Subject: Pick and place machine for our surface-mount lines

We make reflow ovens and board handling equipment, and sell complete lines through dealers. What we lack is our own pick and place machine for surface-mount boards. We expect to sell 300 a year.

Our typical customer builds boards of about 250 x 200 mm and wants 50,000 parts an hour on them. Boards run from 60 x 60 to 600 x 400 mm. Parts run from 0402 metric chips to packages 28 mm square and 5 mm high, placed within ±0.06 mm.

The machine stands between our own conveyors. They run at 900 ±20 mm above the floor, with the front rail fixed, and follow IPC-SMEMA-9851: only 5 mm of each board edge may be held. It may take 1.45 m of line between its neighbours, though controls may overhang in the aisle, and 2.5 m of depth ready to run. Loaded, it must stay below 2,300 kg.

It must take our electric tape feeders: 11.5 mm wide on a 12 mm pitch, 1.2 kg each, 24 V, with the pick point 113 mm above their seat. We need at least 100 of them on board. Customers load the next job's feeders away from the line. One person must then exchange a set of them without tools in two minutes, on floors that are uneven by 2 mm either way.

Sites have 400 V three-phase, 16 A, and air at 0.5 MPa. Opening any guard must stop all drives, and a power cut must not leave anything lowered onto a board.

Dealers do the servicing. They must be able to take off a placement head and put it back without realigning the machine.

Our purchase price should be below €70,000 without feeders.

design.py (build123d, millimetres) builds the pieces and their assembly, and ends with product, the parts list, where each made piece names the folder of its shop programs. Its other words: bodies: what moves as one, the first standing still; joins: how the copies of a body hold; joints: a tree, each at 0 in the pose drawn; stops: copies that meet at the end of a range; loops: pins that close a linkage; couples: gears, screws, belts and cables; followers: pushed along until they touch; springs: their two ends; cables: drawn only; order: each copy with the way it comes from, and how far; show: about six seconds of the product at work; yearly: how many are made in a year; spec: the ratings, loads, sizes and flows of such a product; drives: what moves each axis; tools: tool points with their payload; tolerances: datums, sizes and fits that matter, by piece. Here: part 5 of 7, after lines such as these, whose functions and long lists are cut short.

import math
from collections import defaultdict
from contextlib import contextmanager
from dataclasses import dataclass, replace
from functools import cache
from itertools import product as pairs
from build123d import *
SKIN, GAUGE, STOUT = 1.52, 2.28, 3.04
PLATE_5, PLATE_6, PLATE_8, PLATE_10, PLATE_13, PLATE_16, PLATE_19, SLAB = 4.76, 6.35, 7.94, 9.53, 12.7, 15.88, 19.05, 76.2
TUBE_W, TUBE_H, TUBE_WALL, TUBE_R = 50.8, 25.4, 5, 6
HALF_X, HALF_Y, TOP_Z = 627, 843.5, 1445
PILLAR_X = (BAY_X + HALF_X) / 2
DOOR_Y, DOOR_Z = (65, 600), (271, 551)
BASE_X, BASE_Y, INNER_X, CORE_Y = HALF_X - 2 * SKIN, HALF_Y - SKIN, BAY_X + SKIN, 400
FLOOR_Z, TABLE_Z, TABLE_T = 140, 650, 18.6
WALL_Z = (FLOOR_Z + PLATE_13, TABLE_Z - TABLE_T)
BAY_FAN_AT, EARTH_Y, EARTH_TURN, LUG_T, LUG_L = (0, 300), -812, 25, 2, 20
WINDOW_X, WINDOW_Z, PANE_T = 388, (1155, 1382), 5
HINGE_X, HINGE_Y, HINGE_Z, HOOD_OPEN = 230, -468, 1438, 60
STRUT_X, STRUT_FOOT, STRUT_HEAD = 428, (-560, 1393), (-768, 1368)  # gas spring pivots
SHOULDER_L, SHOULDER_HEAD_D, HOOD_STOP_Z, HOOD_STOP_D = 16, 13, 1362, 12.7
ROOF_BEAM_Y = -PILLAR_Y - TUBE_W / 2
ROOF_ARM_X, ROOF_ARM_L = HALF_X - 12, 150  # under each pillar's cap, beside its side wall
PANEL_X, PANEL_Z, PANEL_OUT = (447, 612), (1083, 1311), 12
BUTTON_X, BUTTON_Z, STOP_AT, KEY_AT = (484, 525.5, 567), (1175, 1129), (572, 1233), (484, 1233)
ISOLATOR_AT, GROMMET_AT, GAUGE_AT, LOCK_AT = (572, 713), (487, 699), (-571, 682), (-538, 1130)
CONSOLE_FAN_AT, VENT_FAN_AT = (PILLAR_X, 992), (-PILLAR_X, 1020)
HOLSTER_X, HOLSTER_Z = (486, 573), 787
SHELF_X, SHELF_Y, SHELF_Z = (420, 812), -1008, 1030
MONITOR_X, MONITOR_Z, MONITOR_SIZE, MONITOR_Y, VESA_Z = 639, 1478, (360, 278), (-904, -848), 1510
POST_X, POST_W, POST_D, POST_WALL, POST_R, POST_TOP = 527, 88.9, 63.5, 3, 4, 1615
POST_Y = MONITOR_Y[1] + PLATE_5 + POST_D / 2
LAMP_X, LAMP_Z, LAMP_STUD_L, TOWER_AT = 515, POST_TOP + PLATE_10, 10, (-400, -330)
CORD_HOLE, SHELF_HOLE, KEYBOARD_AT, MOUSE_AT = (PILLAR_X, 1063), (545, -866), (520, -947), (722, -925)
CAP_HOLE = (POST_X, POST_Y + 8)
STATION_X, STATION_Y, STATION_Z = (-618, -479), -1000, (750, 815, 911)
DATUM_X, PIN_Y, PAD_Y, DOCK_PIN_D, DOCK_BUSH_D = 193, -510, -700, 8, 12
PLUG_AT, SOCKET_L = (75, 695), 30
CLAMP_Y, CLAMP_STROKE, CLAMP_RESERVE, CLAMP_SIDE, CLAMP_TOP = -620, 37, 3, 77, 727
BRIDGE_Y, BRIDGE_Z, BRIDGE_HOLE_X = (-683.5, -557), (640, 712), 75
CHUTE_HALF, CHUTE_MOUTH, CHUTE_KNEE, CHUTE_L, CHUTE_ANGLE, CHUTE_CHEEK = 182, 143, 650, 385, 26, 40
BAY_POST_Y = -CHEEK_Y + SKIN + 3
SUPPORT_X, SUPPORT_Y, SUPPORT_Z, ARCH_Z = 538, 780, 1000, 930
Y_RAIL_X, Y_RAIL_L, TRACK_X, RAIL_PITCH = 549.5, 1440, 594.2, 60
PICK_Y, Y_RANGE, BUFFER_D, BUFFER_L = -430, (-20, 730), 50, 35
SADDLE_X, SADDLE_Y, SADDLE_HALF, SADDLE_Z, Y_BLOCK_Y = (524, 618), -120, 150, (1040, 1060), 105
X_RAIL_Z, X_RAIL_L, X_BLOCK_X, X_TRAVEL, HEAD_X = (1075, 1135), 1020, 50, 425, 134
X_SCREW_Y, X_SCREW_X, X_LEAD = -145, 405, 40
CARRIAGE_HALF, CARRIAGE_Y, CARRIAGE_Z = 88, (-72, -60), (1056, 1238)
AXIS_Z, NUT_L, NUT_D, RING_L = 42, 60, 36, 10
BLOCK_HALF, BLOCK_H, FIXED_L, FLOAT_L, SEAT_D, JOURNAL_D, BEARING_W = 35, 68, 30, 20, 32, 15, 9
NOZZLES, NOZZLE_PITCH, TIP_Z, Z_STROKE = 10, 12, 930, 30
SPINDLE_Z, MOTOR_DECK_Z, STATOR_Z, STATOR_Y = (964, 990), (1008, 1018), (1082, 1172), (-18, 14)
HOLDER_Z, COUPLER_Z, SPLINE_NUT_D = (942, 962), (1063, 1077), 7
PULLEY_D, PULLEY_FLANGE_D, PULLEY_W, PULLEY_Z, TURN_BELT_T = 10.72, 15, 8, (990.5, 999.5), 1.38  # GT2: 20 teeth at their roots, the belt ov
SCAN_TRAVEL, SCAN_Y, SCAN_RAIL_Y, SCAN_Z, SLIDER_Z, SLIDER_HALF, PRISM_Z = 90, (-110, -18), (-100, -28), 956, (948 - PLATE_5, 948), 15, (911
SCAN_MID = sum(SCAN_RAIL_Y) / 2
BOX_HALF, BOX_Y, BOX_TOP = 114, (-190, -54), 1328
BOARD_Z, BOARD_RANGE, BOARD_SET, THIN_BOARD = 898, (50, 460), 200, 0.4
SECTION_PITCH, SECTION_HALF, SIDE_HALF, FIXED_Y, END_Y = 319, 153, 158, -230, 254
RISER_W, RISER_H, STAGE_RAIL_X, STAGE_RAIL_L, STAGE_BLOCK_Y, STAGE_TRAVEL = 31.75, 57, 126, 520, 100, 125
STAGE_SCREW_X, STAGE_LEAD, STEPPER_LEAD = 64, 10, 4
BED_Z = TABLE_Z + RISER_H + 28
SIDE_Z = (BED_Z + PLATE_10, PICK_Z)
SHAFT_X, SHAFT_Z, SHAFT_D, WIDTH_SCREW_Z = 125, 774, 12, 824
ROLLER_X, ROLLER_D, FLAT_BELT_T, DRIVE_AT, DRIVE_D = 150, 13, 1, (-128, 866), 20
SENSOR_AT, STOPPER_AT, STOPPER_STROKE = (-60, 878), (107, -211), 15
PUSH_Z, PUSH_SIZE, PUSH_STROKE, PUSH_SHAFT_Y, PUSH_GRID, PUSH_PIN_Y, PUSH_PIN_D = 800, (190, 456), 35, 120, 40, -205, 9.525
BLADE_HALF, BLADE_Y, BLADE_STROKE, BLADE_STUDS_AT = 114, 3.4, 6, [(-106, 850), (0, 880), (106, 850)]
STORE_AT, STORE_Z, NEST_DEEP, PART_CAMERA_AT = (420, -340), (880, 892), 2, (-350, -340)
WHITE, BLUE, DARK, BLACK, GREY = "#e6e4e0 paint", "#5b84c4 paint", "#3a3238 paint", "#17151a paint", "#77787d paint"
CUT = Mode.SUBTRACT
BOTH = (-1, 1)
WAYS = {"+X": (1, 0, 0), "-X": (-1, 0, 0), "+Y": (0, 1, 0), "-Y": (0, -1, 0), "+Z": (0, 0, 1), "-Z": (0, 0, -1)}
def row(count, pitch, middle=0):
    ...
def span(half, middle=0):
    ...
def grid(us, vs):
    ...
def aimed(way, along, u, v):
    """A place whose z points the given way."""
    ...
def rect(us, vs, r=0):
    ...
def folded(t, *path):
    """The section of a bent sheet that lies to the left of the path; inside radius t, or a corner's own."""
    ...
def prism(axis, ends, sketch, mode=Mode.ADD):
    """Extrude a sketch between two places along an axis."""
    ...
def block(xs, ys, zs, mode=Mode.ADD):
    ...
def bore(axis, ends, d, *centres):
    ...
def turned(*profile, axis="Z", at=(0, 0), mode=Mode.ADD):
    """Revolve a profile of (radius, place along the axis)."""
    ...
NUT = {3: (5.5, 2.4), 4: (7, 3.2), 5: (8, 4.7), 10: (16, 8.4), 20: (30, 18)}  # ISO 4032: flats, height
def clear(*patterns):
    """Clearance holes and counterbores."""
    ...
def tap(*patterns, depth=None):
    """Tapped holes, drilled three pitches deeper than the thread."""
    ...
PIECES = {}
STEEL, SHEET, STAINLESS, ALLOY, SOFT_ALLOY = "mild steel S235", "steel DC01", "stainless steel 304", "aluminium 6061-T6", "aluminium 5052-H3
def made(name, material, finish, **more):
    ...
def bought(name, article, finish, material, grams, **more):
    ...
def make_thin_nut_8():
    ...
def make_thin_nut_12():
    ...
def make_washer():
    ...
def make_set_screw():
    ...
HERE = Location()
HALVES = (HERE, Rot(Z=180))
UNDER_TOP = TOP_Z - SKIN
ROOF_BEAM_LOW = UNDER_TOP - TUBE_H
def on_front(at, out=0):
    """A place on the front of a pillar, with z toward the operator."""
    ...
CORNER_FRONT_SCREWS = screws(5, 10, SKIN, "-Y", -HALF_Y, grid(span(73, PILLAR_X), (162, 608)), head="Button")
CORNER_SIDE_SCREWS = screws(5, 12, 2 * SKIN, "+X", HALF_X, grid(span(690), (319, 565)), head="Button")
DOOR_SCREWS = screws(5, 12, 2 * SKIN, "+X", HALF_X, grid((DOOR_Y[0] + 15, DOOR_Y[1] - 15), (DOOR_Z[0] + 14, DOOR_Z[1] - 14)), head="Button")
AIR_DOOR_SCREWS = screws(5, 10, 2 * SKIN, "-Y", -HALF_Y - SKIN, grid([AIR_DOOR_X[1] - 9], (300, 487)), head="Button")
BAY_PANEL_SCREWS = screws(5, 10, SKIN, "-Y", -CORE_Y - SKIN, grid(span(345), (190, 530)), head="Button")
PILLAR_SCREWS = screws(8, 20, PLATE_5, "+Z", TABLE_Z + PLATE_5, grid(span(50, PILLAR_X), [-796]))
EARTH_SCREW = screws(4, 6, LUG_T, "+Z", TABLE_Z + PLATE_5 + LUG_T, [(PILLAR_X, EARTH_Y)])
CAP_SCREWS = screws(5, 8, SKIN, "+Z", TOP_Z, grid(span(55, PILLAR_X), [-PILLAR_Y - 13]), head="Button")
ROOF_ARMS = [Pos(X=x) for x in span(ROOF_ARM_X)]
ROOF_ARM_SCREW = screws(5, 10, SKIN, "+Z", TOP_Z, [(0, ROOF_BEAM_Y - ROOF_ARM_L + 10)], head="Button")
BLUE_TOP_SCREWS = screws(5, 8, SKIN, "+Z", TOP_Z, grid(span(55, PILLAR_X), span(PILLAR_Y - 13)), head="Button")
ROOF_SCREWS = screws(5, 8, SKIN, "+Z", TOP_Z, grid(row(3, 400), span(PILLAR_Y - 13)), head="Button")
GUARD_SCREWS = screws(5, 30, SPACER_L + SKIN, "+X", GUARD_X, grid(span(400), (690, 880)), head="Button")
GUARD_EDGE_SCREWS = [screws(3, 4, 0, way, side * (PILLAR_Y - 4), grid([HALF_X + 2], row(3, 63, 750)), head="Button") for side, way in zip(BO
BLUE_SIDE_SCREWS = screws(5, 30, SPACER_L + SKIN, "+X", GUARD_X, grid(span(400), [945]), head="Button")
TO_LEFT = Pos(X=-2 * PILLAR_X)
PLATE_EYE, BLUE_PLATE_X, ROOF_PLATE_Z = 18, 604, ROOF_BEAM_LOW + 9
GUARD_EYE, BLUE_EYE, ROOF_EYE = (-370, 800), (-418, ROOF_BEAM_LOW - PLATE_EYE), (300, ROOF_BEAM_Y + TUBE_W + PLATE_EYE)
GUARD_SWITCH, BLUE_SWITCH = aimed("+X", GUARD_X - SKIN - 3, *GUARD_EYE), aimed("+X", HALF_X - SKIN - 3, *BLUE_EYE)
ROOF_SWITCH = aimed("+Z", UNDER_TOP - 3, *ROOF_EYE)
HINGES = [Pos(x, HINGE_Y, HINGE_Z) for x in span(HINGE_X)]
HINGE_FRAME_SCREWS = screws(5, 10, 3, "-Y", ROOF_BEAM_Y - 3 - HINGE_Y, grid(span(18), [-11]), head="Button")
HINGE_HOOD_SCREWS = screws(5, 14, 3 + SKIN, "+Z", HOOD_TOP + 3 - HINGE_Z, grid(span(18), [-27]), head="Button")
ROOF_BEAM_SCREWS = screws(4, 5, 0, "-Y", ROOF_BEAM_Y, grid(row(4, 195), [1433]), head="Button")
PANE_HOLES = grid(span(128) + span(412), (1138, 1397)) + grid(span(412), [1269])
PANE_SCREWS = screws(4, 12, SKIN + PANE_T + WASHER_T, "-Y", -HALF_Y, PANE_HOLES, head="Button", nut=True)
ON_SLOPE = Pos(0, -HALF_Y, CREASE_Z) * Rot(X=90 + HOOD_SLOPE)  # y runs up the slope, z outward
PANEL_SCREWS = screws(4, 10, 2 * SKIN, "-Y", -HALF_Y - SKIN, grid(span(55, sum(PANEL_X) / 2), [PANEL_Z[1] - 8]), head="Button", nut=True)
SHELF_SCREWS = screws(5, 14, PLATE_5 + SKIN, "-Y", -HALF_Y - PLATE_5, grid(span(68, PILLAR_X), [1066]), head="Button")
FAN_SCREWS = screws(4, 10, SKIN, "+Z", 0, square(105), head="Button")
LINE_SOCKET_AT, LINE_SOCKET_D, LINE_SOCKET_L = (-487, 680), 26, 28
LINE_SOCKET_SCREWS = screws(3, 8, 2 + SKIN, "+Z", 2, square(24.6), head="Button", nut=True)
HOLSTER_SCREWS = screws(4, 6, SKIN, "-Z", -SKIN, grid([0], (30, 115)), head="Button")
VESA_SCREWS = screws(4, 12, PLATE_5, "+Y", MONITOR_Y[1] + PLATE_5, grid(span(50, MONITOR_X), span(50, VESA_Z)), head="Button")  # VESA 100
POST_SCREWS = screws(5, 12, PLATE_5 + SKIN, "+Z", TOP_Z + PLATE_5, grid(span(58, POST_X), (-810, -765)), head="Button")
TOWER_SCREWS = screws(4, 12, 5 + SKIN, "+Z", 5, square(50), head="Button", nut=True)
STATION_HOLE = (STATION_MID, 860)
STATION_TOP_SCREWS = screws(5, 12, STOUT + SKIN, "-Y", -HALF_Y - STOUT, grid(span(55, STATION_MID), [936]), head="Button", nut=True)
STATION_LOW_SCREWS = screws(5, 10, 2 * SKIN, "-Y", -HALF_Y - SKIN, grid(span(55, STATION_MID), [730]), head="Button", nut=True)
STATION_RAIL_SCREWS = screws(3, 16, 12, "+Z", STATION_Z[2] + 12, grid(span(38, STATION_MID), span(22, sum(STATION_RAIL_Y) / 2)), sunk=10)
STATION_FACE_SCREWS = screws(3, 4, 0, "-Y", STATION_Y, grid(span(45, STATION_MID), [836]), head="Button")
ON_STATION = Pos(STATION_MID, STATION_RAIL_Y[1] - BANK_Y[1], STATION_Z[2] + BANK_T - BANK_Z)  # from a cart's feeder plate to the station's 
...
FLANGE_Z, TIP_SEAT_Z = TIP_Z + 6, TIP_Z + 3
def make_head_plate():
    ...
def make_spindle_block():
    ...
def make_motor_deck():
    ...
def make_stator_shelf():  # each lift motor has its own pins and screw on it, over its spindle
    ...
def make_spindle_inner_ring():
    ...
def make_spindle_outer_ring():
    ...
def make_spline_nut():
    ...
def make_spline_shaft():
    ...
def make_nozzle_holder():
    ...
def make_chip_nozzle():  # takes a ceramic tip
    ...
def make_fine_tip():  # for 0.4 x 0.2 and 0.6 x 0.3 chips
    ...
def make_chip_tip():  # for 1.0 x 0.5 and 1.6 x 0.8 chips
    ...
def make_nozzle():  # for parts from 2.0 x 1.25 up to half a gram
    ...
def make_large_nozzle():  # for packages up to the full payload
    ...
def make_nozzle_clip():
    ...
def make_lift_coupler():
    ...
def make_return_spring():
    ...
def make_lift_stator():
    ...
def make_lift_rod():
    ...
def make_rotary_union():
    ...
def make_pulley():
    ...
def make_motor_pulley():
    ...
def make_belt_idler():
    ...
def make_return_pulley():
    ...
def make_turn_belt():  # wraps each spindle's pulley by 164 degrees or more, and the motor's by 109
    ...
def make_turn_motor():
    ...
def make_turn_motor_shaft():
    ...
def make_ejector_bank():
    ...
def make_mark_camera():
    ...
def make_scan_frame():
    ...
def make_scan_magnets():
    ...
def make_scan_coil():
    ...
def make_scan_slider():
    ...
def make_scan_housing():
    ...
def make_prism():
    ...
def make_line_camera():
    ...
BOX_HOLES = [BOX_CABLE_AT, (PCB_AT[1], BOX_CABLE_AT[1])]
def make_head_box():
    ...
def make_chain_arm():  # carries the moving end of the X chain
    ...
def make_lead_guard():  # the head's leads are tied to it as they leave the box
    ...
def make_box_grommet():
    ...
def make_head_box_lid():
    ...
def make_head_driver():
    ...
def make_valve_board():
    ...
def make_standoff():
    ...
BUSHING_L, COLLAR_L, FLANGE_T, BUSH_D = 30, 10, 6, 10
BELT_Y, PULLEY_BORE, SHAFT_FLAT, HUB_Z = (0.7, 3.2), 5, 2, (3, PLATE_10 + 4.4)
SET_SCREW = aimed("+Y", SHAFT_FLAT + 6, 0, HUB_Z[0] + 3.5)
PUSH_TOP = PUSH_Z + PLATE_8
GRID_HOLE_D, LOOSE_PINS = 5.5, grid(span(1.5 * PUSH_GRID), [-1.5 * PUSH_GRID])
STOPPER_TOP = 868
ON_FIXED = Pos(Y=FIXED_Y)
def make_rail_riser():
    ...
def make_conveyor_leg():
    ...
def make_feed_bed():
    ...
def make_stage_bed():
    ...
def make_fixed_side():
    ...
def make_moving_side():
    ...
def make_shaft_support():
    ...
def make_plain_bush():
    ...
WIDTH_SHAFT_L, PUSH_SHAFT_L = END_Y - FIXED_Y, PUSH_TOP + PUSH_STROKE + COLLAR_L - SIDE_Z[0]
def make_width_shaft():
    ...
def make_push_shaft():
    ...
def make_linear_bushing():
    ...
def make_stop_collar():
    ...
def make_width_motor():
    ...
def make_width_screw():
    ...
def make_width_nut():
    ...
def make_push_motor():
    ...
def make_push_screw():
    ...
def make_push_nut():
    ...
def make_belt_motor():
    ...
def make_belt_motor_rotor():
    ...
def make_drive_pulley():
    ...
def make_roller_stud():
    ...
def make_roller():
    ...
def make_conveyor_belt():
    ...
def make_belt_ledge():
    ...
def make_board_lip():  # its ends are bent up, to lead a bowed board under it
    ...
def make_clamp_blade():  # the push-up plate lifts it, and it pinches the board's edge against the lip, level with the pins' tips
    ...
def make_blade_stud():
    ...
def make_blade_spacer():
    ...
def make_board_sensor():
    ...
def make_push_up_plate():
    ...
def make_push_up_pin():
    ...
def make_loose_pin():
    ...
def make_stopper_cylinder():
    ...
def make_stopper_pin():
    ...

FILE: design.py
@made("Store stand", SHEET, DARK)
def make_store_stand():
    with BuildPart() as part:
        prism("X", span(72), folded(STOUT, (18, STORE_Z[0]), (-24, STORE_Z[0]), (-24, TABLE_Z), (18, TABLE_Z)))
        clear(STORE_FOOT_SCREWS)
        tap(STORE_SCREWS)
    return part.part


NESTS = grid(row(NOZZLES - 1, NOZZLE_PITCH), (-NOZZLE_PITCH, 0))


@made("Nozzle store", ALLOY, "aluminium")
def make_nozzle_store():
    low, high = STORE_Z
    with BuildPart() as part:
        block(span(70), (-20, 28), STORE_Z)
        bore("Z", STORE_Z, 5.5, *NESTS)
        bore("Z", (high - NEST_DEEP, high), 9.5, *NESTS)
        prism("Z", (low + 2, high), rect(span(62), (9, 25), 5), CUT)  # for rejected parts
        clear(STORE_SCREWS)
    return part.part


@bought("Part camera", "upward camera with lens and ring light, field 45 x 45, 24 V 8 W", "black anodised aluminium", "aluminium", 1100)
def make_part_camera():  # for parts too large for the scan unit's prism
    top = STORE_Z[1]
    with BuildPart() as part:
        prism("Z", (TABLE_Z, TABLE_Z + PART_CAMERA_SCREWS.grip), rect(span(30), span(46), 4))
        prism("Z", (TABLE_Z, top), rect(span(30), span(30), 4))
        turned((0, top - 30), (14, top - 30), (27, top), (0, top), mode=CUT)
        clear(PART_CAMERA_SCREWS)
    return part.part


# ---------------------------------------------------------------- fitting

PLACES, BODIES = defaultdict(list), defaultdict(list)
ORDER, JOINS, JOINTS, STOPS, LOOPS, COUPLES, FOLLOWERS, DRIVES, SPRINGS, TOOLS, CABLES = ([] for _ in range(11))

@dataclass(frozen=True)
class Bench:
    """Where pieces are fitted: the origin of their unit, the body that they move with, and the steps so far."""

    origin: Location
    body: str
    steps: list

    def on(self, place=HERE, body=None):
        return Bench(self.origin * place, body or self.body, self.steps)

    def point(self, *at):
        return [round(v, 3) for v in (self.origin * Pos(*at)).position]

    def way(self, way):
        """A direction or move of this unit, in the machine's axes."""
        return [round(v, 4) for v in (self.origin * Pos(*WAYS.get(way, way))).position - self.origin.position]

    def lay(self, make, place=HERE, body=None):
        piece = getattr(make, "piece", make)
        PLACES[piece].append(self.origin * place)
        name = f"{piece}-{len(PLACES[piece])}"
        BODIES[body or self.body].append(name)
        return name

    def step(self, names, way, travel, **more):
        """Way is the side that they come from, a list of moves out of their place, or "wound"."""
        if way == "wound":
            self.steps.append({"put": names, "in_place": way})
        elif isinstance(way, list):
            self.steps.append({"put": names, "path": [self.way(move) for move in way], **more})
        else:
            self.steps.append({"put": names, "from": self.way(way), "travel": travel, **more})

    def put(self, make, way, *places, travel=60, body=None, **joins):
        """Fit copies of one piece, and join each to the copies named: weld=..., press=..."""
        names = [self.lay(make, place, body) for place in places or [HERE]]
        self.step(names, way, travel)
        for how, others in joins.items():
            JOINS.extend([name, other, how] for name in names for other in ([others] if isinstance(others, str) else others))
        return names if len(names) > 1 else names[0]

    def unit(self, way, *parts, travel=60):
        """Fit the parts of one bought unit together; a part is a piece, or a piece and its body."""
        names = [self.lay(part[0], body=part[1]) if isinstance(part, tuple) else self.lay(part) for part in parts]
        self.step(names, way, travel)
        return names

    def screw(self, *patterns, by=None):
        """Screws go in along their axes; those deep inside are brought in by the moves given."""
        for s in patterns:
            piece = f"{s.head} screw M{s.d}x{s.length}"
            PIECES[piece] = {"bought": f"{'ISO4762' if s.head == 'Cap' else 'ISO7380'} M{s.d}x{s.length}"}
            out = self.on(s.places[0])
            (self if by else out).step([self.lay(piece, place) for place in s.places], by or "+Z", s.length + s.sunk + 2)
            if s.nut:
                nuts = [self.lay(plain_nut(s.d), place * Pos(Z=-s.grip - NUT[s.d][1])) for place in s.places]
                out.step(nuts, "-Z", s.length - s.grip + 2)

    def dowel(self, into, *patterns):
        """Press pins into the copy named."""
        for s in patterns:
            piece = f"Dowel {s.d}x{s.length}"
            PIECES[piece] = {"bought": f"ISO2338 {s.d}x{s.length}"}
            names = [self.lay(piece, place * Pos(Z=s.proud - s.length)) for place in s.places]
            self.on(s.places[0]).step(names, "+Z", s.length + 2)
            JOINS.extend([name, into, "press"] for name in names)

    @contextmanager
    def aside(self, name, way, travel=60, **more):
        """Build a group on a bench of its own, then fit it."""
        steps = []
        yield Bench(self.origin, self.body, steps)
        self.steps.append({"group": name, "steps": steps})
        self.step(["@" + name], way, travel, **more)

    def joint(self, name, kind, moves, at, way, limits=None, **more):
        ends = {"range": list(limits)} if limits else {}
        JOINTS.append({"name": name, "type": kind, "on": self.body, "moves": moves, "at": self.point(*at), "axis": self.way(way), **ends, **more})

    def run(self, *corners, off=(0, 0, 0)):
        """Corners of a cable on this body; off is its place in a bundle."""
        return [(self.body, Vector(self.point(*(Vector(corner) + Vector(off))))) for corner in corners]


def plain_nut(d):
    PIECES[f"Nut M{d}"] = {"bought": f"ISO4032 M{d}"}
    return f"Nut M{d}"


def stop(joint, at, *between):
    STOPS.append({"joint": joint, "at": at, "between": list(between)})


def drive(joint, by, rated, peak, speed, **more):
    DRIVES.append({"joint": joint, "by": list(by), "rated": rated, "peak": peak, "speed": speed, **more})


def couple(follows, driver, between, **more):
    COUPLES.append({"follows": follows, "drive": driver, "between": list(between), **more})


def fit_base(machine):
    floor = machine.put(make_base_floor, "+Z")
    machine.put(make_foot_boss, "+Z", *[Pos(x, y, WALL_Z[0]) for x, y in FEET], weld=floor)
    inner = machine.put(make_inner_wall, "+Z", *[half * Pos(X=INNER_X) for half in HALVES], weld=floor)
    cross = machine.put(make_cross_wall, "+Z", *HALVES, travel=500, weld=[floor, *inner])
    outer = machine.put(make_outer_wall, "+Z", *HALVES, weld=floor)
    for half, way, sides in zip(HALVES, ("-Y", "+Y"), ((0, 1), (1, 0))):
        machine.put(make_end_plate, way, half, weld=[floor, inner[sides[0]], outer[sides[0]]])
        machine.put(make_end_plate, way, half * TO_LEFT, weld=[floor, inner[sides[1]], outer[sides[1]]])
    machine.dowel(machine.put(make_table, "+Z", weld=[*inner, *cross, *outer]), *TABLE_DOWELS)
    for k, (x, y) in enumerate(FEET, 1):
        with machine.on(Pos(x, y)).aside(f"foot {k}", "-Z") as foot:
            foot.put(make_foot, "+Z")
            foot.put(plain_nut(20), "+Z", Pos(Z=FLOOR_Z - NUT[20][1]), travel=70)


def fit_electrics(machine):
    """Units in the core go in through the bays, those beside it through the side doors."""
    units = {"transformer": make_transformer, "controller": make_controller, "amplifier": make_servo_amplifier, "supply": make_power_supply,
             "stepper driver": make_stepper_driver, "safety relay": make_safety_relay, "contactor": make_contactor, "regulator": make_air_regulator,
             "breakers": make_circuit_breaker, "terminals": make_dock_terminals, "earth bar": make_earth_bar}
    for kind, make in units.items():
        for place in cabinet_places(kind)[::-1]:
            x, y, _ = place.position
            beside = abs(x) > INNER_X
            way_out = [(0, math.copysign(sum(DOOR_Y) / 2, x) - y, 0), (math.copysign(200, x), 0, 0)] if beside else [(0, math.copysign(650, y), 0)]
            machine.put(make, [(0, 0, 150 if beside else 25), *way_out], place)
            machine.screw(cabinet_screws(kind).at(place), by=[(0, 0, 320), *way_out])


def fit_bearing(bench, make_inner, make_outer, way, place, shaft_body, shaft, travel=60):
    """Its inner ring is pressed on the shaft that is named; returns the outer ring."""
    inner, outer = bench.lay(make_inner, place, shaft_body), bench.lay(make_outer, place)
    bench.step([inner, outer], way, travel)
    JOINS.append([inner, shaft, "press"])
    return outer


def fit_ball_screw(bench, name, pieces, gap, nut_at, slider, lead, limits, roll=0):
    """A servo, ball screw and nut bracket that move the joint of that name; returns the servo's two parts."""
    make_shaft, make_ball_nut, make_bracket, make_case, make_rotor = pieces
    spindle, at_nut = name + " screw", Pos(X=nut_at)
    bench.put(make_motor_mount, "+Z")
    bench.screw(MOUNT_SCREWS)
    with bench.aside(name + " drive", "+Z", 100) as drive_unit:
        shaft, nut = drive_unit.lay(make_shaft, body=spindle), drive_unit.lay(make_ball_nut, at_nut, slider)
        drive_unit.step([shaft, nut], "+Z", 60)
        drive_unit.put(make_bracket, "+X", at_nut, travel=SCREW_END + NUT_L - nut_at, body=slider)
        drive_unit.on(at_nut, slider).screw(BALL_NUT_SCREWS)
        rings = [drive_unit.put(make_stop_ring, "-X", Pos(X=-gap)), drive_unit.put(make_stop_ring, "+X", Pos(X=-RING_L), travel=80)]
        drive_unit.put(make_floating_block, "-X", Pos(X=-gap), glue=rings[0])
        drive_unit.put(make_fixed_block, "+X", travel=80, glue=rings[1])
        fit_bearing(drive_unit, make_floating_inner_ring, make_floating_outer_ring, "-X", aimed("+X", FLOAT_SEAT_X - gap, *ON_AXIS), spindle, shaft)
        for x in (SEAT_X, SEAT_X + BEARING_W):
            fit_bearing(drive_unit, make_thrust_inner_ring, make_thrust_outer_ring, "+X", aimed("+X", x, *ON_AXIS), spindle, shaft)
        for end in (drive_unit, drive_unit.on(Pos(X=-gap) * FLOAT_CAP)):
            end.put(make_bearing_cap, "+X")
            end.screw(BEARING_CAP_SCREWS)
        drive_unit.put(make_lock_nut, "+X", body=spindle)
        coupling = drive_unit.put(make_disc_coupling, "+X", body=spindle, clamp=shaft)
    bench.screw(FIXED_SCREWS, FLOAT_SCREWS.at(Pos(X=-gap)))
    servo = bench.on(Pos(Z=AXIS_Z) * Rot(X=roll) * Pos(Z=-AXIS_Z)).unit("+X", make_case, (make_rotor, spindle))
    JOINS.append([coupling, servo[1], "clamp"])
    bench.screw(SERVO_SCREWS)
    bench.joint(spindle, "hinge", spindle, (0, *ON_AXIS), "+X")
    bench.joint(name, "slide", slider, (nut_at, *ON_AXIS), "+X", limits)
    couple(spindle, name, (shaft, nut), ratio=-360 / lead, unit=True)
    for end, ring in zip(limits, rings):
        stop(name, end, nut, ring)
    return servo


def fit_belt(side, name, facing):
    """The belt, its motor and the board's guides on one conveyor side."""
    (motor_place, rollers, ledge, lip), way = side_fittings(facing), "+Y" if facing > 0 else "-Y"
    at_motor = side.on(motor_place)
    with at_motor.aside(name + " motor", "-Z") as bench:
        motor = bench.unit("-Z", make_belt_motor, (make_belt_motor_rotor, name))
        pulley = bench.put(make_drive_pulley, "+Z", body=name)
        bench.put(make_set_screw, "+Y", SET_SCREW, travel=12, body=name)
    at_motor.screw(NEMA_14_SCREWS)
    side.joint(name, "hinge", name, (DRIVE_AT[0], 0, DRIVE_AT[1]), "+Y")
    drive(name, motor, 0.1, 0.15, 2580)
    side.put(make_belt_ledge, way, Pos(Y=facing * STOUT / 2))
    side.screw(ledge)
    wheels = {}
    for k, place in enumerate(rollers.places, 1):
        roller = f"{name} roller {k}"
        wheels[roller] = side.on(place).unit("+Z", make_roller_stud, (make_roller, roller), travel=20)[1]
        side.joint(roller, "hinge", roller, place.position, "+Y")
    belt = side.put(make_conveyor_belt, "wound", Pos(Y=facing * sum(BELT_Y) / 2))  # an endless belt, stretched over the flanges
    for roller, wheel in wheels.items():
        couple(roller, name, (wheel, pulley), belt=belt)
    side.put(make_board_lip, "+Z", Rot(Z=90 - 90 * facing))
    side.screw(lip)


def fit_blade(side, name, facing, plate):
    """A clamp blade that hangs on three studs until the push-up plate lifts it."""
    way, studs = "+Y" if facing > 0 else "-Y", blade_studs(facing).places
    side.put(make_blade_spacer, way, *studs, travel=10)
    blade = side.put(make_clamp_blade, way, Pos(Y=facing * (BLADE_Y + SKIN / 2)), travel=20, body=name)
    stud = side.put(make_blade_stud, way, *studs, travel=15)[0]
    side.joint(name, "slide", name, (0, facing * BLADE_Y, BLADE_STUDS_AT[1][1]), "+Z", (0, BLADE_STROKE))
    FOLLOWERS.append({"joint": name, "between": [blade, plate], "toward": -1})
    for end in (0, BLADE_STROKE):
        stop(name, end, blade, stud)


def fit_section(section, name, plate=None):
    """The two sides of a conveyor section on its bed, and the drive that sets their distance; over a push-up plate they have clamp blades."""
    width, carrier, spindle = name + " width", name + " moving side", name + " width screw"
    fixed, moving = section.on(ON_FIXED), section.on(Pos(Y=FIXED_Y + BOARD_SET), carrier)
    with fixed.aside(name + " sides", "+Z", 120) as front:
        front.put(make_fixed_side, "+Z")
        fit_belt(front, name + " front belt", 1)
        front.put(make_board_sensor, "-Y", aimed("+Y", 0, *SENSOR_AT))
        front.put(make_thin_nut_8, "-Y", aimed("-Y", -PLATE_10, *SENSOR_AT), travel=20)
        shafts = front.put(make_width_shaft, "+Y", *[aimed("+Y", 0, *at) for at in SHAFTS])
        front.screw(SHAFT_FRONT_SCREWS)
        collars = [front.put(make_stop_collar, "+Y", aimed("+Y", BOARD_RANGE[0] - FLANGE_T - COLLAR_L, *at), travel=WIDTH_SHAFT_L, clamp=shaft) for at, shaft in zip(SHAFTS, shafts)]
        motor = front.on(WIDTH_MOTOR).unit("-Z", make_width_motor, (make_width_screw, spindle), travel=WIDTH_SHAFT_L + 30)
        front.on(WIDTH_MOTOR).screw(NEMA_17_SCREWS)
        if plate:
            fit_blade(front, name + " front blade", 1, plate)
        with front.on(Pos(Y=BOARD_SET), carrier).aside(carrier, "+Y", WIDTH_SHAFT_L) as rear:
            rear.put(make_moving_side, "+Z")
            bushings = rear.put(make_linear_bushing, "-Y", *WIDTH_BUSHINGS)
            nut = rear.put(make_width_nut, "-Y", WIDTH_NUT)
            rear.screw(BUSHING_SCREWS.at(*WIDTH_BUSHINGS), LEAD_NUT_SCREWS.at(WIDTH_NUT))
            fit_belt(rear, name + " rear belt", -1)
            if plate:
                fit_blade(rear, name + " rear blade", -1, plate)
        back = front.on(ON_FIXED.inverse())
        support = back.put(make_shaft_support, "+Y")
        back.put(make_plain_bush, "+Y", aimed("+Y", END_Y, SHAFT_X, WIDTH_SCREW_Z), press=support)
        back.screw(SHAFT_END_SCREWS)
    section.screw(FIXED_SIDE_SCREWS.at(ON_FIXED), END_SCREWS)
    limits = [size - BOARD_SET for size in BOARD_RANGE]
    section.joint(width, "slide", carrier, (0, FIXED_Y + BOARD_SET, SHAFT_Z), "+Y", limits)
    section.joint(spindle, "hinge", spindle, (SHAFT_X, FIXED_Y, WIDTH_SCREW_Z), "+Y")
    couple(spindle, width, (motor[1], nut), ratio=-360 / STEPPER_LEAD, unit=True)
    drive(width, motor, 120, 180, 50)
    stop(width, limits[0], bushings[0], collars[0])
    stop(width, limits[1], bushings[0], support)
    return fixed, moving


def fit_push_up(stage, name):
    lift, table, spindle, stopper = name + " push-up", name + " push-up plate", name + " push-up screw", name + " stopper"
    motor = stage.on(PUSH_MOTOR).unit("-Z", make_push_motor, (make_push_screw, spindle), travel=130)
    stage.screw(NEMA_17_SCREWS.at(PUSH_MOTOR))
    shafts = stage.put(make_push_shaft, "+Z", *[Pos(*at, SIDE_Z[0]) for at in PUSH_SHAFTS])
    stage.screw(PUSH_SHAFT_SCREWS)
    lower = [stage.put(make_stop_collar, "+Z", Pos(*at, PUSH_Z - BUSHING_L - COLLAR_L), travel=110, clamp=shaft) for at, shaft in zip(PUSH_SHAFTS, shafts)]
    with stage.on(body=table).aside(table, "+Z", 100) as bench:
        plate = bench.put(make_push_up_plate, "+Z")
        bushings = bench.put(make_linear_bushing, "-Z", *[Pos(*at, PUSH_Z - FLANGE_T) for at in PUSH_SHAFTS])
        nut = bench.put(make_push_nut, "-Z", PUSH_NUT)
        bench.screw(BUSHING_SCREWS.at(*PUSH_BUSHINGS), LEAD_NUT_SCREWS.at(PUSH_NUT))
        bench.put(make_push_up_pin, "+Z", *PUSH_PINS.places)
        bench.put(make_loose_pin, "+Z", *[Pos(*at, PUSH_TOP) for at in LOOSE_PINS], rests=plate)  # under the board's far edge; moved by hand before the width is changed
    upper = [stage.put(make_stop_collar, "+Z", Pos(*at, PUSH_TOP + PUSH_STROKE), clamp=shaft) for at, shaft in zip(PUSH_SHAFTS, shafts)]
    stage.joint(lift, "slide", table, (0, 0, PUSH_Z), "+Z", (0, PUSH_STROKE))
    stage.joint(spindle, "hinge", spindle, (0, 0, BED_Z), "+Z")
    couple(spindle, lift, (motor[1], nut), ratio=-360 / STEPPER_LEAD, unit=True)
    drive(lift, motor, 120, 180, 50, brake=True)
    stop(lift, 0, bushings[0], lower[0])
    stop(lift, PUSH_STROKE, plate, upper[0])
    cylinder = stage.unit("+Z", make_stopper_cylinder, (make_stopper_pin, stopper))
    stage.screw(STOPPER_SCREWS)
    stage.joint(stopper, "slide", stopper, (*STOPPER_AT, STOPPER_TOP), "+Z", (-STOPPER_STROKE, 0))
    drive(stopper, cylinder, 25, 30, 200)
    for end in (-STOPPER_STROKE, 0):
        stop(stopper, end, *cylinder)
    return plate


def fit_stage(table, name):
    shift, roll = name + " shift", 180 * (table.origin.position.X < 0)  # each servo's socket looks toward the machine's middle
    pieces = make_stage_ball_screw, make_stage_ball_nut, make_stage_nut_bracket, make_stage_servo, make_stage_servo_rotor
    servo = fit_ball_screw(table.on(STAGE_DRIVE), shift, pieces, STAGE_GAP, -STAGE_TRAVEL - RING_L, name, STAGE_LEAD, span(STAGE_TRAVEL), roll)
    drive(shift, servo, 720, 2150, 500)
    for place in STAGE_RAILS:
        table.dowel(table.put(make_rail_riser, "+Z", place), STAGE_RAIL_PINS.at(place))
    table.screw(RISER_SCREWS.at(*STAGE_RAILS))
    table.put(make_stage_rail, "+Z", *STAGE_RAILS)
    table.screw(STAGE_RAIL_SCREWS.at(*STAGE_RAILS))
    stage = table.on(body=name)
    stage.put(make_stage_block, "-Y", *STAGE_BLOCKS[::2], travel=200)
    stage.put(make_stage_block, "+Y", *STAGE_BLOCKS[1::2], travel=200)
    with stage.aside(name, "+Z", 200) as bench:
        bench.put(make_stage_bed, "+Z")
        sides = fit_section(bench, name, fit_push_up(bench, name))
    stage.screw(STAGE_BLOCK_SCREWS.at(*STAGE_BLOCKS), STAGE_BRACKET_SCREWS.at(STAGE_NUT))
    return sides


def fit_feed(table, name):
    table.put(make_conveyor_leg, "+Z", *[Pos(*at) for at in LEG_AT])
    with table.aside(name, "+Z", 200) as bench:
        bench.put(make_feed_bed, "+Z")
        sides = fit_section(bench, name)
    table.screw(LEG_SCREWS)
    return sides


def fit_y_support(side):
    """One side's support with its rail, magnets and scale; returns the magnet segment under its own half's beam."""
    support = side.put(make_y_support, "+Z", travel=300)
    side.screw(SUPPORT_SCREWS, by=[(0, 0, SUPPORT_Z - TABLE_Z + 30)])
    side.dowel(support, Y_RAIL_PINS.at(Y_RAIL))
    side.put(make_y_rail, "+Z", Y_RAIL)
    side.screw(Y_RAIL_SCREWS.at(Y_RAIL))
    segments = []
    for place in Y_TRACKS:  # all the same way round; each is screwed down before the next can pull at it
        segments.append(side.put(make_magnet_track, "+Z", place))
        side.screw(TRACK_SCREWS.at(place))
    side.put(make_scale_tape, "-X", travel=10, glue=support)
    return segments[0]


def fit_saddle(beam, place, name, outward):
    """Returns the saddle's coil and its two buffers, the outer one first."""
    saddle = beam.on(place)
    for block_place in Y_BLOCKS[::-1] if outward == "-Y" else Y_BLOCKS:
        saddle.put(make_y_block, outward, block_place, travel=350)
    with saddle.aside(name, "+Z") as bench:
        bench.dowel(bench.put(make_saddle, "+Z"), BEAM_DOWEL)
        coil = bench.put(make_y_coil, "-Z")
        bench.put(make_read_head, "-Z")
        bench.screw(COIL_SCREWS, READER_SCREWS)
        buffers = [bench.on(stud).put(make_buffer, "+Z", travel=15) for stud in SADDLE_BUFFERS.places]
    saddle.screw(Y_BLOCK_SCREWS.at(*Y_BLOCKS))
    return coil, buffers[::-1] if outward == "-Y" else buffers


def fit_scan_unit(head, name):
    scan, slider = name + " scan", name + " scanner"
    with head.aside(name + " scan unit", "-Z", 80) as bench:
        frame = bench.put(make_scan_frame, "+Z")
        magnets = bench.put(make_scan_magnets, "-Z", glue=frame)
        for rail in SCAN_RAILS:
            bench.step([bench.lay(make_scan_rail, rail), bench.lay(make_scan_block, Pos(X=-SCAN_TRAVEL) * rail, slider)], "-Z", 30)
        bench.screw(SCAN_RAIL_SCREWS.at(*SCAN_RAILS))
        parked = bench.on(Pos(X=-SCAN_TRAVEL), slider)
        with parked.aside(name + " scan slider", "-Z") as small:
            plate = small.put(make_scan_slider, "+Z")
            coil = small.put(make_scan_coil, "+Z", glue=plate)
        parked.screw(SCAN_BLOCK_SCREWS.at(*SCAN_RAILS))
        housing = parked.put(make_scan_housing, "-Z")
        parked.screw(OPTICS_SCREWS)
        parked.put(make_prism, "-Z", glue=housing)
        parked.put(make_line_camera, "-Y", travel=30)
        parked.screw(LINE_CAMERA_SCREWS)
    head.screw(SCAN_FRAME_SCREWS)
    head.joint(scan, "slide", slider, (-SCAN_TRAVEL, SCAN_MID, SCAN_Z), "+X", (0, 2 * SCAN_TRAVEL))
    drive(scan, (magnets, coil), 10, 30, 1000)
    for end in (0, 2 * SCAN_TRAVEL):
        stop(scan, end, plate, frame)


def fit_idlers(bench, way, studs):
    bench.put(make_belt_idler, way, *studs.places[:-1], travel=10)
    bench.put(make_return_pulley, way, studs.places[-1], travel=10)


NOZZLE_SET = 3 * [(make_chip_nozzle, make_fine_tip)] + 4 * [(make_chip_nozzle, make_chip_tip)] + 2 * [(make_nozzle, None)] + [(make_large_nozzle, None)]


def fit_head(head, name):
    """Ten spindles, each a spline nut that a belt turns and a shaft that its own motor lifts."""
    spindles = [(head.on(Pos(X=x)), f"{name} spindle {k}", f"{name} nozzle {k}") for k, x in enumerate(NOZZLE_X, 1)]
    housing, splines, pulleys, belts = head.put(make_spindle_block, "+Z"), [], {}, []
    for at, sleeve, shaft in spindles:
        with at.aside(sleeve, "-Z", 120) as bench:
            splines.append(bench.unit("+Z", (make_spline_nut, sleeve), (make_spline_shaft, shaft)))
            lower = fit_bearing(bench, make_spindle_inner_ring, make_spindle_outer_ring, "+Z", Pos(Z=SPINDLE_Z[0]), sleeve, splines[-1][0], travel=110)
        upper = fit_bearing(at, make_spindle_inner_ring, make_spindle_outer_ring, "+Z", Pos(Z=SPINDLE_Z[1] - SMALL_BEARING[2]), sleeve, splines[-1][0], travel=90)
        JOINS.extend([ring, housing, "glue"] for ring in (lower, upper))
    fit_idlers(head, "+Z", LOW_IDLER_STUDS)
    for level, z in enumerate(PULLEY_Z):
        for (at, sleeve, _), (nut, _) in list(zip(spindles, splines))[level::2]:
            pulleys[sleeve] = at.put(make_pulley, "+Z", Pos(Z=z), travel=90, body=sleeve, glue=nut)
        belts.append(head.put(make_turn_belt, "wound", Pos(Z=z + PULLEY_W / 2) * Rot(Y=180 * level)))  # laid slack between the flanges
    with head.aside(name + " motor deck", "+Z", 90) as deck:
        deck.put(make_motor_deck, "+Z")
        fit_idlers(deck, "-Z", HIGH_IDLER_STUDS)
        for level, place in enumerate(TURN_MOTORS):
            turn = f"{name} turn {level + 1}"
            motor = deck.on(place).unit("+Z", make_turn_motor, (make_turn_motor_shaft, turn))
            deck.screw(TURN_MOTOR_SCREWS.at(place))  # locked through the spindle block once the belt is tight
            pulleys[turn] = deck.put(make_motor_pulley, "-Z", place * Pos(Z=PULLEY_Z[level]), body=turn, glue=motor[1])
            head.joint(turn, "hinge", turn, (place * Pos(Z=PULLEY_Z[0])).position, "+Z", span(180))
            drive(turn, motor, 0.12, 0.35, 1800)
    with head.aside(name + " head plate", "-Y", 80) as back:
        back.dowel(back.put(make_head_plate, "+Z"), SPINDLE_DOWELS, STATOR_SHELF_DOWELS)
        back.put(make_stator_shelf, "+Y")
        back.screw(STATOR_SHELF_SCREWS)
    head.screw(SPINDLE_SCREWS, MOTOR_DECK_SCREWS)
    for k, ((at, sleeve, shaft), (nut, _), (make_body, make_tip)) in enumerate(zip(spindles, splines, NOZZLE_SET)):
        turn, lift, moving = f"{name} turn {k % 2 + 1}", f"{name} lift {k + 1}", at.on(body=shaft)
        holder = moving.put(make_nozzle_holder, "-Z", travel=20)
        clip = moving.put(make_nozzle_clip, "-Z", travel=20, clamp=holder)
        nozzle = moving.put(make_body, "-Z", travel=20, snap=clip)
        if make_tip:
            moving.put(make_tip, "-Z", travel=10, glue=nozzle)
        spring = at.put(make_return_spring, "+Z", Pos(Z=MOTOR_DECK_Z[0]), travel=70, body=sleeve)
        moving.put(make_lift_coupler, "+Z", travel=20)
        motor = at.unit("+Z", make_lift_stator, (make_lift_rod, shaft), travel=100)
        at.screw(STATOR_SCREW)
        union = moving.put(make_rotary_union, "+Z", travel=20)
        at.joint(sleeve, "hinge", sleeve, (0, 0, SPINDLE_Z[0]), "+Z")
        couple(sleeve, turn, (pulleys[sleeve], pulleys[turn]), belt=belts[k % 2])
        at.on(body=sleeve).joint(lift, "slide", shaft, (0, 0, SPINDLE_Z[0]), "+Z", (-Z_STROKE, 0))
        drive(lift, motor, 7, 20, 1000, **{"with": turn})
        stop(lift, 0, holder, nut)
        stop(lift, -Z_STROKE, union, motor[0])
        SPRINGS.append({"copy": spring, "from": [sleeve, at.point(0, 0, MOTOR_DECK_Z[0])], "to": [shaft, at.point(0, 0, COUPLER_Z[0])]})
        TOOLS.append({"on": holder, "at": at.point(0, 0, TIP_Z), "payload_kg": 0.015})  # with a large nozzle in it
    head.put(make_ejector_bank, "+Y")
    head.put(make_mark_camera, "+X")
    head.screw(EJECTOR_SCREWS, CAMERA_SCREWS)
    fit_scan_unit(head, name)

def fit_gantry(half, name, track):
    """A beam with its head; returns both, and the buffers of its two saddles."""
    beam = half.on(Pos(Y=PICK_Y), name + " beam")
    head = beam.on(Pos(X=HEAD_X), name + " head")
    saddles = [fit_saddle(beam, place, f"{name} saddle {k}", way) for k, (place, way) in enumerate(zip(SADDLES, ("-Y", "+Y")), 1)]
    with beam.aside(name + " beam", "+Z", 120) as bench:
        bench.dowel(bench.put(make_beam, "+Z"), X_RAIL_PINS, *[s.at(X_DRIVE) for s in drive_dowels(X_GAP)])
        bench.put(make_x_rail, "+Y", *X_RAILS)
        bench.screw(X_RAIL_SCREWS.at(*X_RAILS))
        for blocks in (X_BLOCKS[::2], X_BLOCKS[1::2]):
            bench.on(Pos(X=HEAD_X), head.body).put(make_x_block, "+X", *blocks, travel=550)
        bench.put(make_chain_tray, "-Y")
        bench.screw(TRAY_SCREWS)
        bench.put(make_x_chain_end, "+Z", X_CHAIN_FIXED, travel=100)
        bench.screw(CHAIN_BOLTS.at(X_CHAIN_FIXED))
    beam.screw(BEAM_SCREWS)
    half.joint(name + " Y", "slide", beam.body, (Y_RAIL_X, PICK_Y + SADDLE_Y, SADDLE_Z[0]), "+Y", Y_RANGE)
    drive(name + " Y", (track, saddles[0][0]), 600, 1800, 2000)
    pieces = make_x_ball_screw, make_x_ball_nut, make_head_nut_bracket, make_x_servo, make_x_servo_rotor
    servo = fit_ball_screw(beam.on(X_DRIVE), name + " X", pieces, X_GAP, HEAD_X - X_TRAVEL - RING_L, head.body, X_LEAD, span(X_TRAVEL, -HEAD_X))
    drive(name + " X", servo, 340, 1000, 2000)
    beam.put(make_chain_shelf, "+Z")
    beam.screw(CHAIN_SHELF_SCREWS, by=[(0, 0, 120)])
    beam.put(make_y_chain_end, "+Z", Y_CHAIN_MOVING)
    beam.screw(CHAIN_SCREWS.at(Y_CHAIN_MOVING))
    carriage = head.put(make_carriage, "+Y")
    head.screw(X_BLOCK_SCREWS.at(*X_BLOCKS), HEAD_BRACKET_SCREWS)
    head.put(make_head_dowel, "+Y", *[aimed("+Y", CARRIAGE_Y[0] + 1, *at) for at in HEAD_DOWELS], press=carriage)
    with head.aside(name + " head", "+Y", 150) as bench:
        fit_head(bench, name)
    head.screw(HEAD_SCREWS)
    box = head.put(make_head_box, "+Z")
    for side, way in zip(BOTH, ("-X", "+X")):
        head.put(make_box_grommet, way, *[aimed(way, side * BOX_HALF, *at) for at in BOX_HOLES], travel=10, snap=box)
    head.put(make_chain_arm, "-X")
    head.put(make_lead_guard, "+X")
    head.put(make_x_chain_end, "+Z", X_CHAIN_MOVING)
    head.screw(BOX_SCREWS, ARM_SCREWS, LEAD_GUARD_SCREWS, CHAIN_SCREWS.at(X_CHAIN_MOVING))
    head.put(make_head_driver, "+Z", travel=100)
    head.put(make_standoff, "+Z", *STANDOFF_STUDS.at(PCB).places, travel=100)
    head.put(make_valve_board, "+Z", PCB, travel=100)
    head.screw(DRIVER_SCREWS, PCB_SCREWS.at(PCB))
    head.put(make_head_box_lid, "+Z", travel=100)
    head.screw(*LID_SCREWS)
    return beam, head, [buffers for _, buffers in saddles]


def fit_clamp(dock, name, jaws):
    """One cart's datums, socket and clamp; returns a jaw, a pin, and the clamp's joint and rod."""
    pins = [dock.put(make, [(0, 0, -25), (-side * 60, 0, 0), (0, 0, 150)], aimed("-Z", JAW_UNDER, side * DATUM_X, PIN_Y), press=jaw)
            for side, make, jaw in zip(BOTH, (make_dock_pin, make_diamond_pin), jaws)]
    dock.put(make_rest_pad, [(0, 0, -20), (0, -60, 0)], *[aimed("-Z", JAW_UNDER, x, PAD_Y) for x in span(DATUM_X)])
    dock.put(make_dock_socket, "-Y", aimed("-Y", BRIDGE_Y[0], *PLUG_AT))
    dock.put(make_thin_nut_12, [(0, 30, 0), (0, 0, 60)], aimed("+Y", BRIDGE_Y[0] + PLATE_6, *PLUG_AT))
    cylinder = dock.unit("+Z", make_clamp_cylinder, (make_clamp_pin, name), travel=100)
    dock.screw(CLAMP_SCREWS)
    dock.joint(name, "slide", name, (0, CLAMP_Y, CLAMP_TOP), "+Z", (-CLAMP_STROKE, 0))
    drive(name, cylinder, 1250, 1400, 50)
    stop(name, -CLAMP_STROKE, *cylinder)
    return jaws[0], pins[0], name, cylinder[1]


def fit_dock(half, name):
    """The dock of two carts; returns the hood's bumper, and what each cart meets."""
    with half.aside(name + " dock", "-Y", 100) as bench:
        beam, jaws = bench.put(make_dock_beam, "+Z"), []
        wall = bench.put(make_centre_wall, "-Y", weld=beam)
        bench.put(make_centre_guide, "-Z", weld=wall)
        bench.put(make_bay_post, "-Y", weld=wall)
        for place in CARTS:
            jaws.append(bench.put(make_dock_jaw, [(0, 0, -320)], *[place * Pos(X=x) for x in span(DATUM_X)], weld=beam))
            bench.put(make_clamp_bridge, "-Z", place, travel=100, weld=jaws[-1])
        bumper = bench.put(make_hood_bumper, "-Y", aimed("-Y", BAY_POST_Y, *HOOD_BUMPER_AT))
        bench.put(make_guard_switch, "-Y", aimed("-Y", BAY_POST_Y, *HOOD_SWITCH_AT))
        bench.put(make_thin_nut_12, "+Y", aimed("+Y", BAY_POST_Y + TUBE_H, *HOOD_SWITCH_AT), travel=20)
        docks = [fit_clamp(bench.on(place), f"{name} {side} clamp", pair) for place, side, pair in zip(CARTS, ("left", "right"), jaws)]
    half.screw(DOCK_SCREWS)
    for place, side, end in zip(DOCK_WALLS, ("right", "left"), BOTH):
        with half.on(place).aside(f"{name} {side} dock wall", "+Z") as bench:
            wall = bench.put(make_dock_wall, "+Z")
            bench.put(make_side_guide, "-X", weld=wall)
            bench.put(make_bay_jamb, "-X", Pos(Y=end * (DOCK_WALL_HALF - STOUT / 2)), weld=wall)
    half.screw(DOCK_WALL_SCREWS.at(*DOCK_WALLS))
    with half.aside(name + " bay panel", "-Y") as bench:
        bench.put(make_bay_panel, "+Z")
        fit_fan(bench, BAY_FAN)
    half.screw(BAY_PANEL_SCREWS)
    taper = math.degrees(math.atan2(CHUTE_HALF - CHUTE_MOUTH, CHUTE_L - 10))
    for place, hand in zip(CARTS, ("left", "right")):
        with half.on(place).aside(f"{name} {hand} chute", [(0, -30, 0), (0, 0, -190), (0, -600, 0)]) as bench:
            chute = bench.put(make_tape_chute, "+Z")
            bench.on(ON_CHUTE).put(make_chute_cheek, "+Z", *[Pos(side * (CHUTE_MOUTH - 2), -CHUTE_L, SKIN) * Rot(Z=-side * taper) for side in BOTH], weld=chute)
        half.screw(CHUTE_SCREWS.at(place))
    return bumper, docks


def fit_fan(bench, place):
    bench.put(make_fan, "+Y", place)
    bench.screw(FAN_SCREWS.at(place))


def fit_store_and_camera(half):
    store, camera = half.on(Pos(*STORE_AT)), half.on(Pos(*PART_CAMERA_AT))
    store.put(make_store_stand, "+Z")
    store.screw(STORE_FOOT_SCREWS, by=[(0, 0, 30), (0, 35, 0), (0, 0, 700)])
    nests = store.put(make_nozzle_store, "+Z")
    store.screw(STORE_SCREWS)
    store.put(make_large_nozzle, "+Z", *[Pos(*at, STORE_Z[1] - NEST_DEEP - FLANGE_Z) for at in NESTS[2::4]], travel=20, rests=nests)
    camera.put(make_part_camera, "+Z", travel=300)
    camera.screw(PART_CAMERA_SCREWS)


UP_THE_PILLAR = [(0, 0, 700), (0, 450, 0), (0, 0, 150)]


def fit_on_panel(bench, place, *parts):
    """A 22 mm fitting and its ring nut."""
    bench.on(place).unit("+Z", *parts)
    bench.on(place).put(make_gland_nut if make_mains_gland in parts else make_ring_nut, "-Z", Pos(Z=-SKIN), travel=40)


def earth_lug_place(side):
    """On a pillar's foot, with its tail toward the table's cable hole."""
    return Pos(side * PILLAR_X, EARTH_Y, TABLE_Z + PLATE_5) * Rot(Z=side * EARTH_TURN)


def fit_pillar(bench, make_shell, make_cap, side, fan_at, *stiffeners):
    shell, shift = bench.put(make_shell, "+Z"), HERE if side > 0 else TO_LEFT
    for make in (make_pillar_foot, *stiffeners):
        bench.put(make, "+Y", shift, travel=100, weld=shell)
    bench.put(make_cap, "+Z", shift, weld=shell)
    bench.put(make_earth_lug, "+Y", earth_lug_place(side), travel=100)
    bench.screw(EARTH_SCREW.at(shift), by=[(0, 0, 20), (0, 450, 0)])
    fit_fan(bench, on_front(fan_at))
    return shell


def fit_console(half, name):
    with half.aside(name + " console", "+Z", 40) as bench:
        shell = fit_pillar(bench, make_console_pillar, make_console_cap, 1, CONSOLE_FAN_AT, make_shelf_stiffener, make_cap_stiffener)
        with bench.aside(name + " button panel", "-Y") as panel:
            panel.put(make_button_panel, "+Z")
            buttons = [make_white_button, make_green_button, make_white_button, make_red_button, make_white_button, make_amber_button, make_key_switch]
            for make, at in zip(buttons, [*grid(BUTTON_X, BUTTON_Z), KEY_AT]):
                fit_on_panel(panel, on_front(at, PANEL_OUT), make)
            fit_on_panel(panel, on_front(STOP_AT, PANEL_OUT), make_stop_base, make_stop_mushroom)
        shelf = bench.put(make_shelf, "-Y")
        bench.screw(PANEL_SCREWS, SHELF_SCREWS)
        fit_on_panel(bench, on_front(ISOLATOR_AT), *([make_isolator_plate, make_isolator_knob] if name == "front" else [make_mains_gland]))
        bench.put(make_grommet, "-Y", on_front(GROMMET_AT), snap=shell)
        bench.put(make_cord_grommet, "-Y", on_front(CORD_HOLE, PLATE_5), snap=shell)
        bench.put(make_shelf_grommet, "+Z", Pos(*SHELF_HOLE, SHELF_Z), travel=10, snap=shelf)
        holsters = [bench.put(make_holster, "-Y", on_front((x, HOLSTER_Z))) for x in HOLSTER_X]
        bench.screw(HOLSTER_SCREWS.at(*[on_front((x, HOLSTER_Z)) for x in HOLSTER_X]))
        with bench.aside(name + " monitor", "+Z") as top:
            foot = top.put(make_post_foot, "+Z")
            post = top.put(make_monitor_post, "+Z", weld=foot)
            top.put(make_post_cap, "+Z", weld=post)
            top.put(make_monitor_plate, "-Y", weld=post)
            top.put(make_cap_grommet, "-Z", aimed("-Z", TOP_Z, *CAP_HOLE), snap=foot)
            top.put(make_post_grommet, "+X", aimed("+X", POST_X + POST_W / 2, POST_Y, VESA_Z), snap=post)
            top.put(make_post_clip, "+X", aimed("+X", POST_X + POST_W / 2, POST_Y, VESA_Z + 60), glue=post)
            top.put(make_post_lamp, "+Z", Pos(LAMP_X, POST_Y, LAMP_Z))
        bench.screw(POST_SCREWS)
        bench.unit("-Y", make_monitor, make_screen)
        bench.screw(VESA_SCREWS)
    half.screw(PILLAR_SCREWS, by=UP_THE_PILLAR)
    if name == "front":
        reader = half.on(on_front((HOLSTER_X[0], HOLSTER_Z))).unit([(0, 70, 0), (0, 0, 40), (0, 0, 150)], make_reader_grip, make_reader_head)
        JOINS.append([reader[0], holsters[0], "rests"])
    return shelf


def fit_vent_pillar(half, name):
    with half.aside(name + " vent pillar", "+Z", 40) as bench:
        shell = fit_pillar(bench, make_vent_pillar, make_pillar_cap, -1, VENT_FAN_AT)
        bench.put(make_grommet, "-Y", on_front(STATION_HOLE), snap=shell)
        fit_on_panel(bench, on_front(LOCK_AT), make_key_switch)
        fit_on_panel(bench, on_front(GAUGE_AT), *([make_air_gauge, make_gauge_display] if name == "front" else [make_air_inlet]))
        bench.put(make_line_socket, "-Y", on_front(LINE_SOCKET_AT))  # the front one is at the entry, the rear one at the exit
        bench.screw(LINE_SOCKET_SCREWS.at(on_front(LINE_SOCKET_AT)))
        if name == "front":
            with bench.aside("feeder station", "-Y") as station:
                front = station.put(make_station_front, "+Z")
                cheek = station.put(make_station_cheek, "-X", weld=front)
                station.put(make_station_cheek, "+X", Pos(X=STATION_INSIDE[1] - STATION_X[0]), weld=front)
                lid = station.put(make_station_lid, "+Z", weld=cheek)
                station.put(make_lid_grommet, "-Z", aimed("-Z", STATION_Z[2] - STOUT, *STATION_LEAD_AT), travel=10, snap=lid)
                fit_on_panel(station, aimed("-Y", STATION_Y, *STATION_BUTTON_AT), make_white_button)
                station.put(make_station_pad, "+Z", Pos(STATION_INSIDE[0] + 10, STATION_Y + 42, STATION_Z[2]), glue=lid)
                with station.aside("station rail", "+Z") as rail:
                    rail.put(make_station_rail, "+Z")
                    rail.put(make_station_stop, "+Y", ON_STATION)
                    rail.put(make_station_contacts, "+Z", ON_STATION)
                    rail.screw(STATION_STOP_SCREWS.at(ON_STATION), STATION_STRIP_SCREWS.at(ON_STATION))
                station.screw(STATION_RAIL_SCREWS, STATION_FACE_SCREWS)
            bench.screw(STATION_TOP_SCREWS, STATION_LOW_SCREWS)
    half.screw(PILLAR_SCREWS.at(TO_LEFT), by=UP_THE_PILLAR)


def fit_lower_covers(machine):
    halves = [machine.on(half) for half in HALVES]
    for half, side in zip(halves, ("right", "left")):
        with half.aside(side + " side panel", "+X") as bench:
            panel = bench.put(make_side_panel, "+X")
            bench.put(make_filter_hatch, "+X", weld=panel)
        half.put(make_side_door, "+X")
        half.screw(DOOR_SCREWS)
    for half in halves:
        half.put(make_right_corner_cover, "-Y", travel=200)
        half.put(make_left_corner_cover, "-Y", travel=200)
        half.put(make_air_door, "-Y")
        half.screw(CORNER_FRONT_SCREWS.at(HERE, TO_LEFT), AIR_DOOR_SCREWS)
    for half in halves:
        half.screw(CORNER_SIDE_SCREWS)


def fit_hood(half, name, bumper):
    hood, foot_x, over_the_top = name + " hood", STRUT_X - SHOULDER_L, [(0, 400, 0), (0, 0, 200)]
    with half.aside(name + " roof beam", [(0, ROOF_ARM_L + 40, 0), (0, 0, 150)]) as bench:
        beam = bench.put(make_roof_beam, "+Z")
        bench.put(make_roof_arm, "-Y", *ROOF_ARMS, weld=beam)
        brackets = bench.put(make_strut_bracket, "-Z", Pos(X=-foot_x), Pos(X=foot_x - PLATE_6), weld=beam)
        ends = [bench.put(make_hood_stop, way, aimed(way, x, HINGE_Y, HOOD_STOP_Z), weld=bracket) for way, x, bracket in zip(("-X", "+X"), span(foot_x), brackets)]
        bench.put(make_switch_plate, "-Z", aimed("+X", BLUE_PLATE_X, BLUE_EYE[0], ROOF_BEAM_LOW) * Rot(Z=180), weld=beam)
        bench.put(make_switch_plate, "+Y", Pos(ROOF_EYE[0], ROOF_BEAM_Y + TUBE_W, ROOF_PLATE_Z), weld=beam)
        bench.put(make_guard_switch, "+X", BLUE_SWITCH)
        bench.put(make_guard_switch, "+Z", ROOF_SWITCH)
        bench.put(make_thin_nut_12, "-X", aimed("-X", BLUE_PLATE_X, *BLUE_EYE), travel=20)
        bench.put(make_thin_nut_12, "-Z", aimed("-Z", ROOF_PLATE_Z, *ROOF_EYE), travel=25)
        bench.put(make_y_chain_end, "-Z", Y_CHAIN_FIXED)
        bench.screw(CHAIN_SCREWS.at(Y_CHAIN_FIXED), ROOF_BEAM_SCREWS)
    half.screw(CAP_SCREWS.at(HERE, TO_LEFT), ROOF_ARM_SCREW.at(*ROOF_ARMS))
    for place in HINGES:
        half.on(place).unit("-Y", make_hinge_leaf, (make_hinge_flap, hood))
    half.screw(HINGE_FRAME_SCREWS.at(*HINGES))
    with half.on(body=hood).aside(hood, [(0, -66, 0), (0, 0, 500)]) as bench:
        skin = bench.put(make_hood, "+Z")
        cheeks = bench.put(make_hood_cheek, "+Y", Pos(X=-STRUT_X - PLATE_6), Pos(X=STRUT_X), travel=400, weld=skin)
        bench.put(make_hood_rail, "-Z", weld=cheeks)
        bench.on(ON_SLOPE).put(make_hood_handle, "+Z", Pos(Y=-122), weld=skin)
        bench.put(make_window, "+Y")
        bench.put(make_washer, "+Y", *[aimed("+Y", PANE_T - BASE_Y, *at) for at in PANE_HOLES], travel=10)
        bench.screw(PANE_SCREWS)
    half.on(body=hood).screw(HINGE_HOOD_SCREWS.at(*HINGES))
    for side, hand, inward, outward in zip(BOTH, ("left", "right"), ("+X", "-X"), ("-X", "+X")):
        strut, x = f"{name} {hand} gas spring", side * (STRUT_X - SHOULDER_L / 2)
        along = Location(Plane((x, *STRUT_FOOT), x_dir=(1, 0, 0), z_dir=(0, STRUT_HEAD[0] - STRUT_FOOT[0], STRUT_HEAD[1] - STRUT_FOOT[1])))
        spring = [half.lay(make_gas_spring_tube, along, strut), half.lay(make_gas_spring_rod, along, strut + " rod")]
        half.step(spring, [(0, 0, 12), *over_the_top], 0)
        half.put(make_shoulder_screw, [(30 * side, 0, 0), *over_the_top], aimed(outward, side * foot_x, *STRUT_FOOT))
        half.put(make_shoulder_screw, [(-40 * side, 0, 0), *over_the_top], aimed(inward, side * STRUT_X, *STRUT_HEAD), body=hood)
        half.joint(strut, "hinge", strut, (x, *STRUT_FOOT), "-X")
        half.on(along, strut).joint(strut + " rod", "slide", strut + " rod", (0, 0, STRUT_TUBE_L), "+Z")
        LOOPS.append({"between": [strut + " rod", hood], "at": half.point(x, *STRUT_HEAD), "axis": half.way("+X")})
    half.joint(hood, "hinge", hood, (0, HINGE_Y, HINGE_Z), "-X", (0, HOOD_OPEN), holds_by=spring)
    stop(hood, 0, skin, bumper)
    stop(hood, HOOD_OPEN, cheeks[1], ends[1])


def fit_upper_covers(machine):
    for half, side in zip([machine.on(half) for half in HALVES], ("right", "left")):
        half.put(make_cover_spacer, "+X", *[place * Pos(Z=-s.grip) for s in (GUARD_SCREWS, BLUE_SIDE_SCREWS) for place in s.places])
        half.put(make_guard_switch, "+X", GUARD_SWITCH)
        half.put(make_thin_nut_12, "+X", aimed("+X", SUPPORT_X + SLAB, *GUARD_EYE), travel=25)
        with half.aside(side + " conveyor guard", "+X", 200) as bench:
            bench.put(make_conveyor_guard, "+X")
            bench.screw(*GUARD_EDGE_SCREWS)
        half.screw(GUARD_SCREWS)
        half.put(make_blue_cover, "+X", travel=200)
        half.screw(BLUE_SIDE_SCREWS, BLUE_TOP_SCREWS)
    with machine.aside("roof", "+Z") as bench:
        roof = bench.put(make_roof, "+Z")
        bench.put(make_roof_grommet, "-Z", aimed("-Z", UNDER_TOP, *TOWER_AT), snap=roof)
        tower = bench.on(Pos(*TOWER_AT, TOP_Z))
        lenses = [tower.lay(make, Pos(Z=TOWER_LENS_Z + k * LENS_H)) for k, make in enumerate((make_green_lens, make_amber_lens, make_red_lens))]
        tower.step([tower.lay(make_tower_pole), tower.lay(make_tower_body), *lenses], "+Z", 60)
        tower.screw(TOWER_SCREWS)
    machine.screw(ROOF_SCREWS)
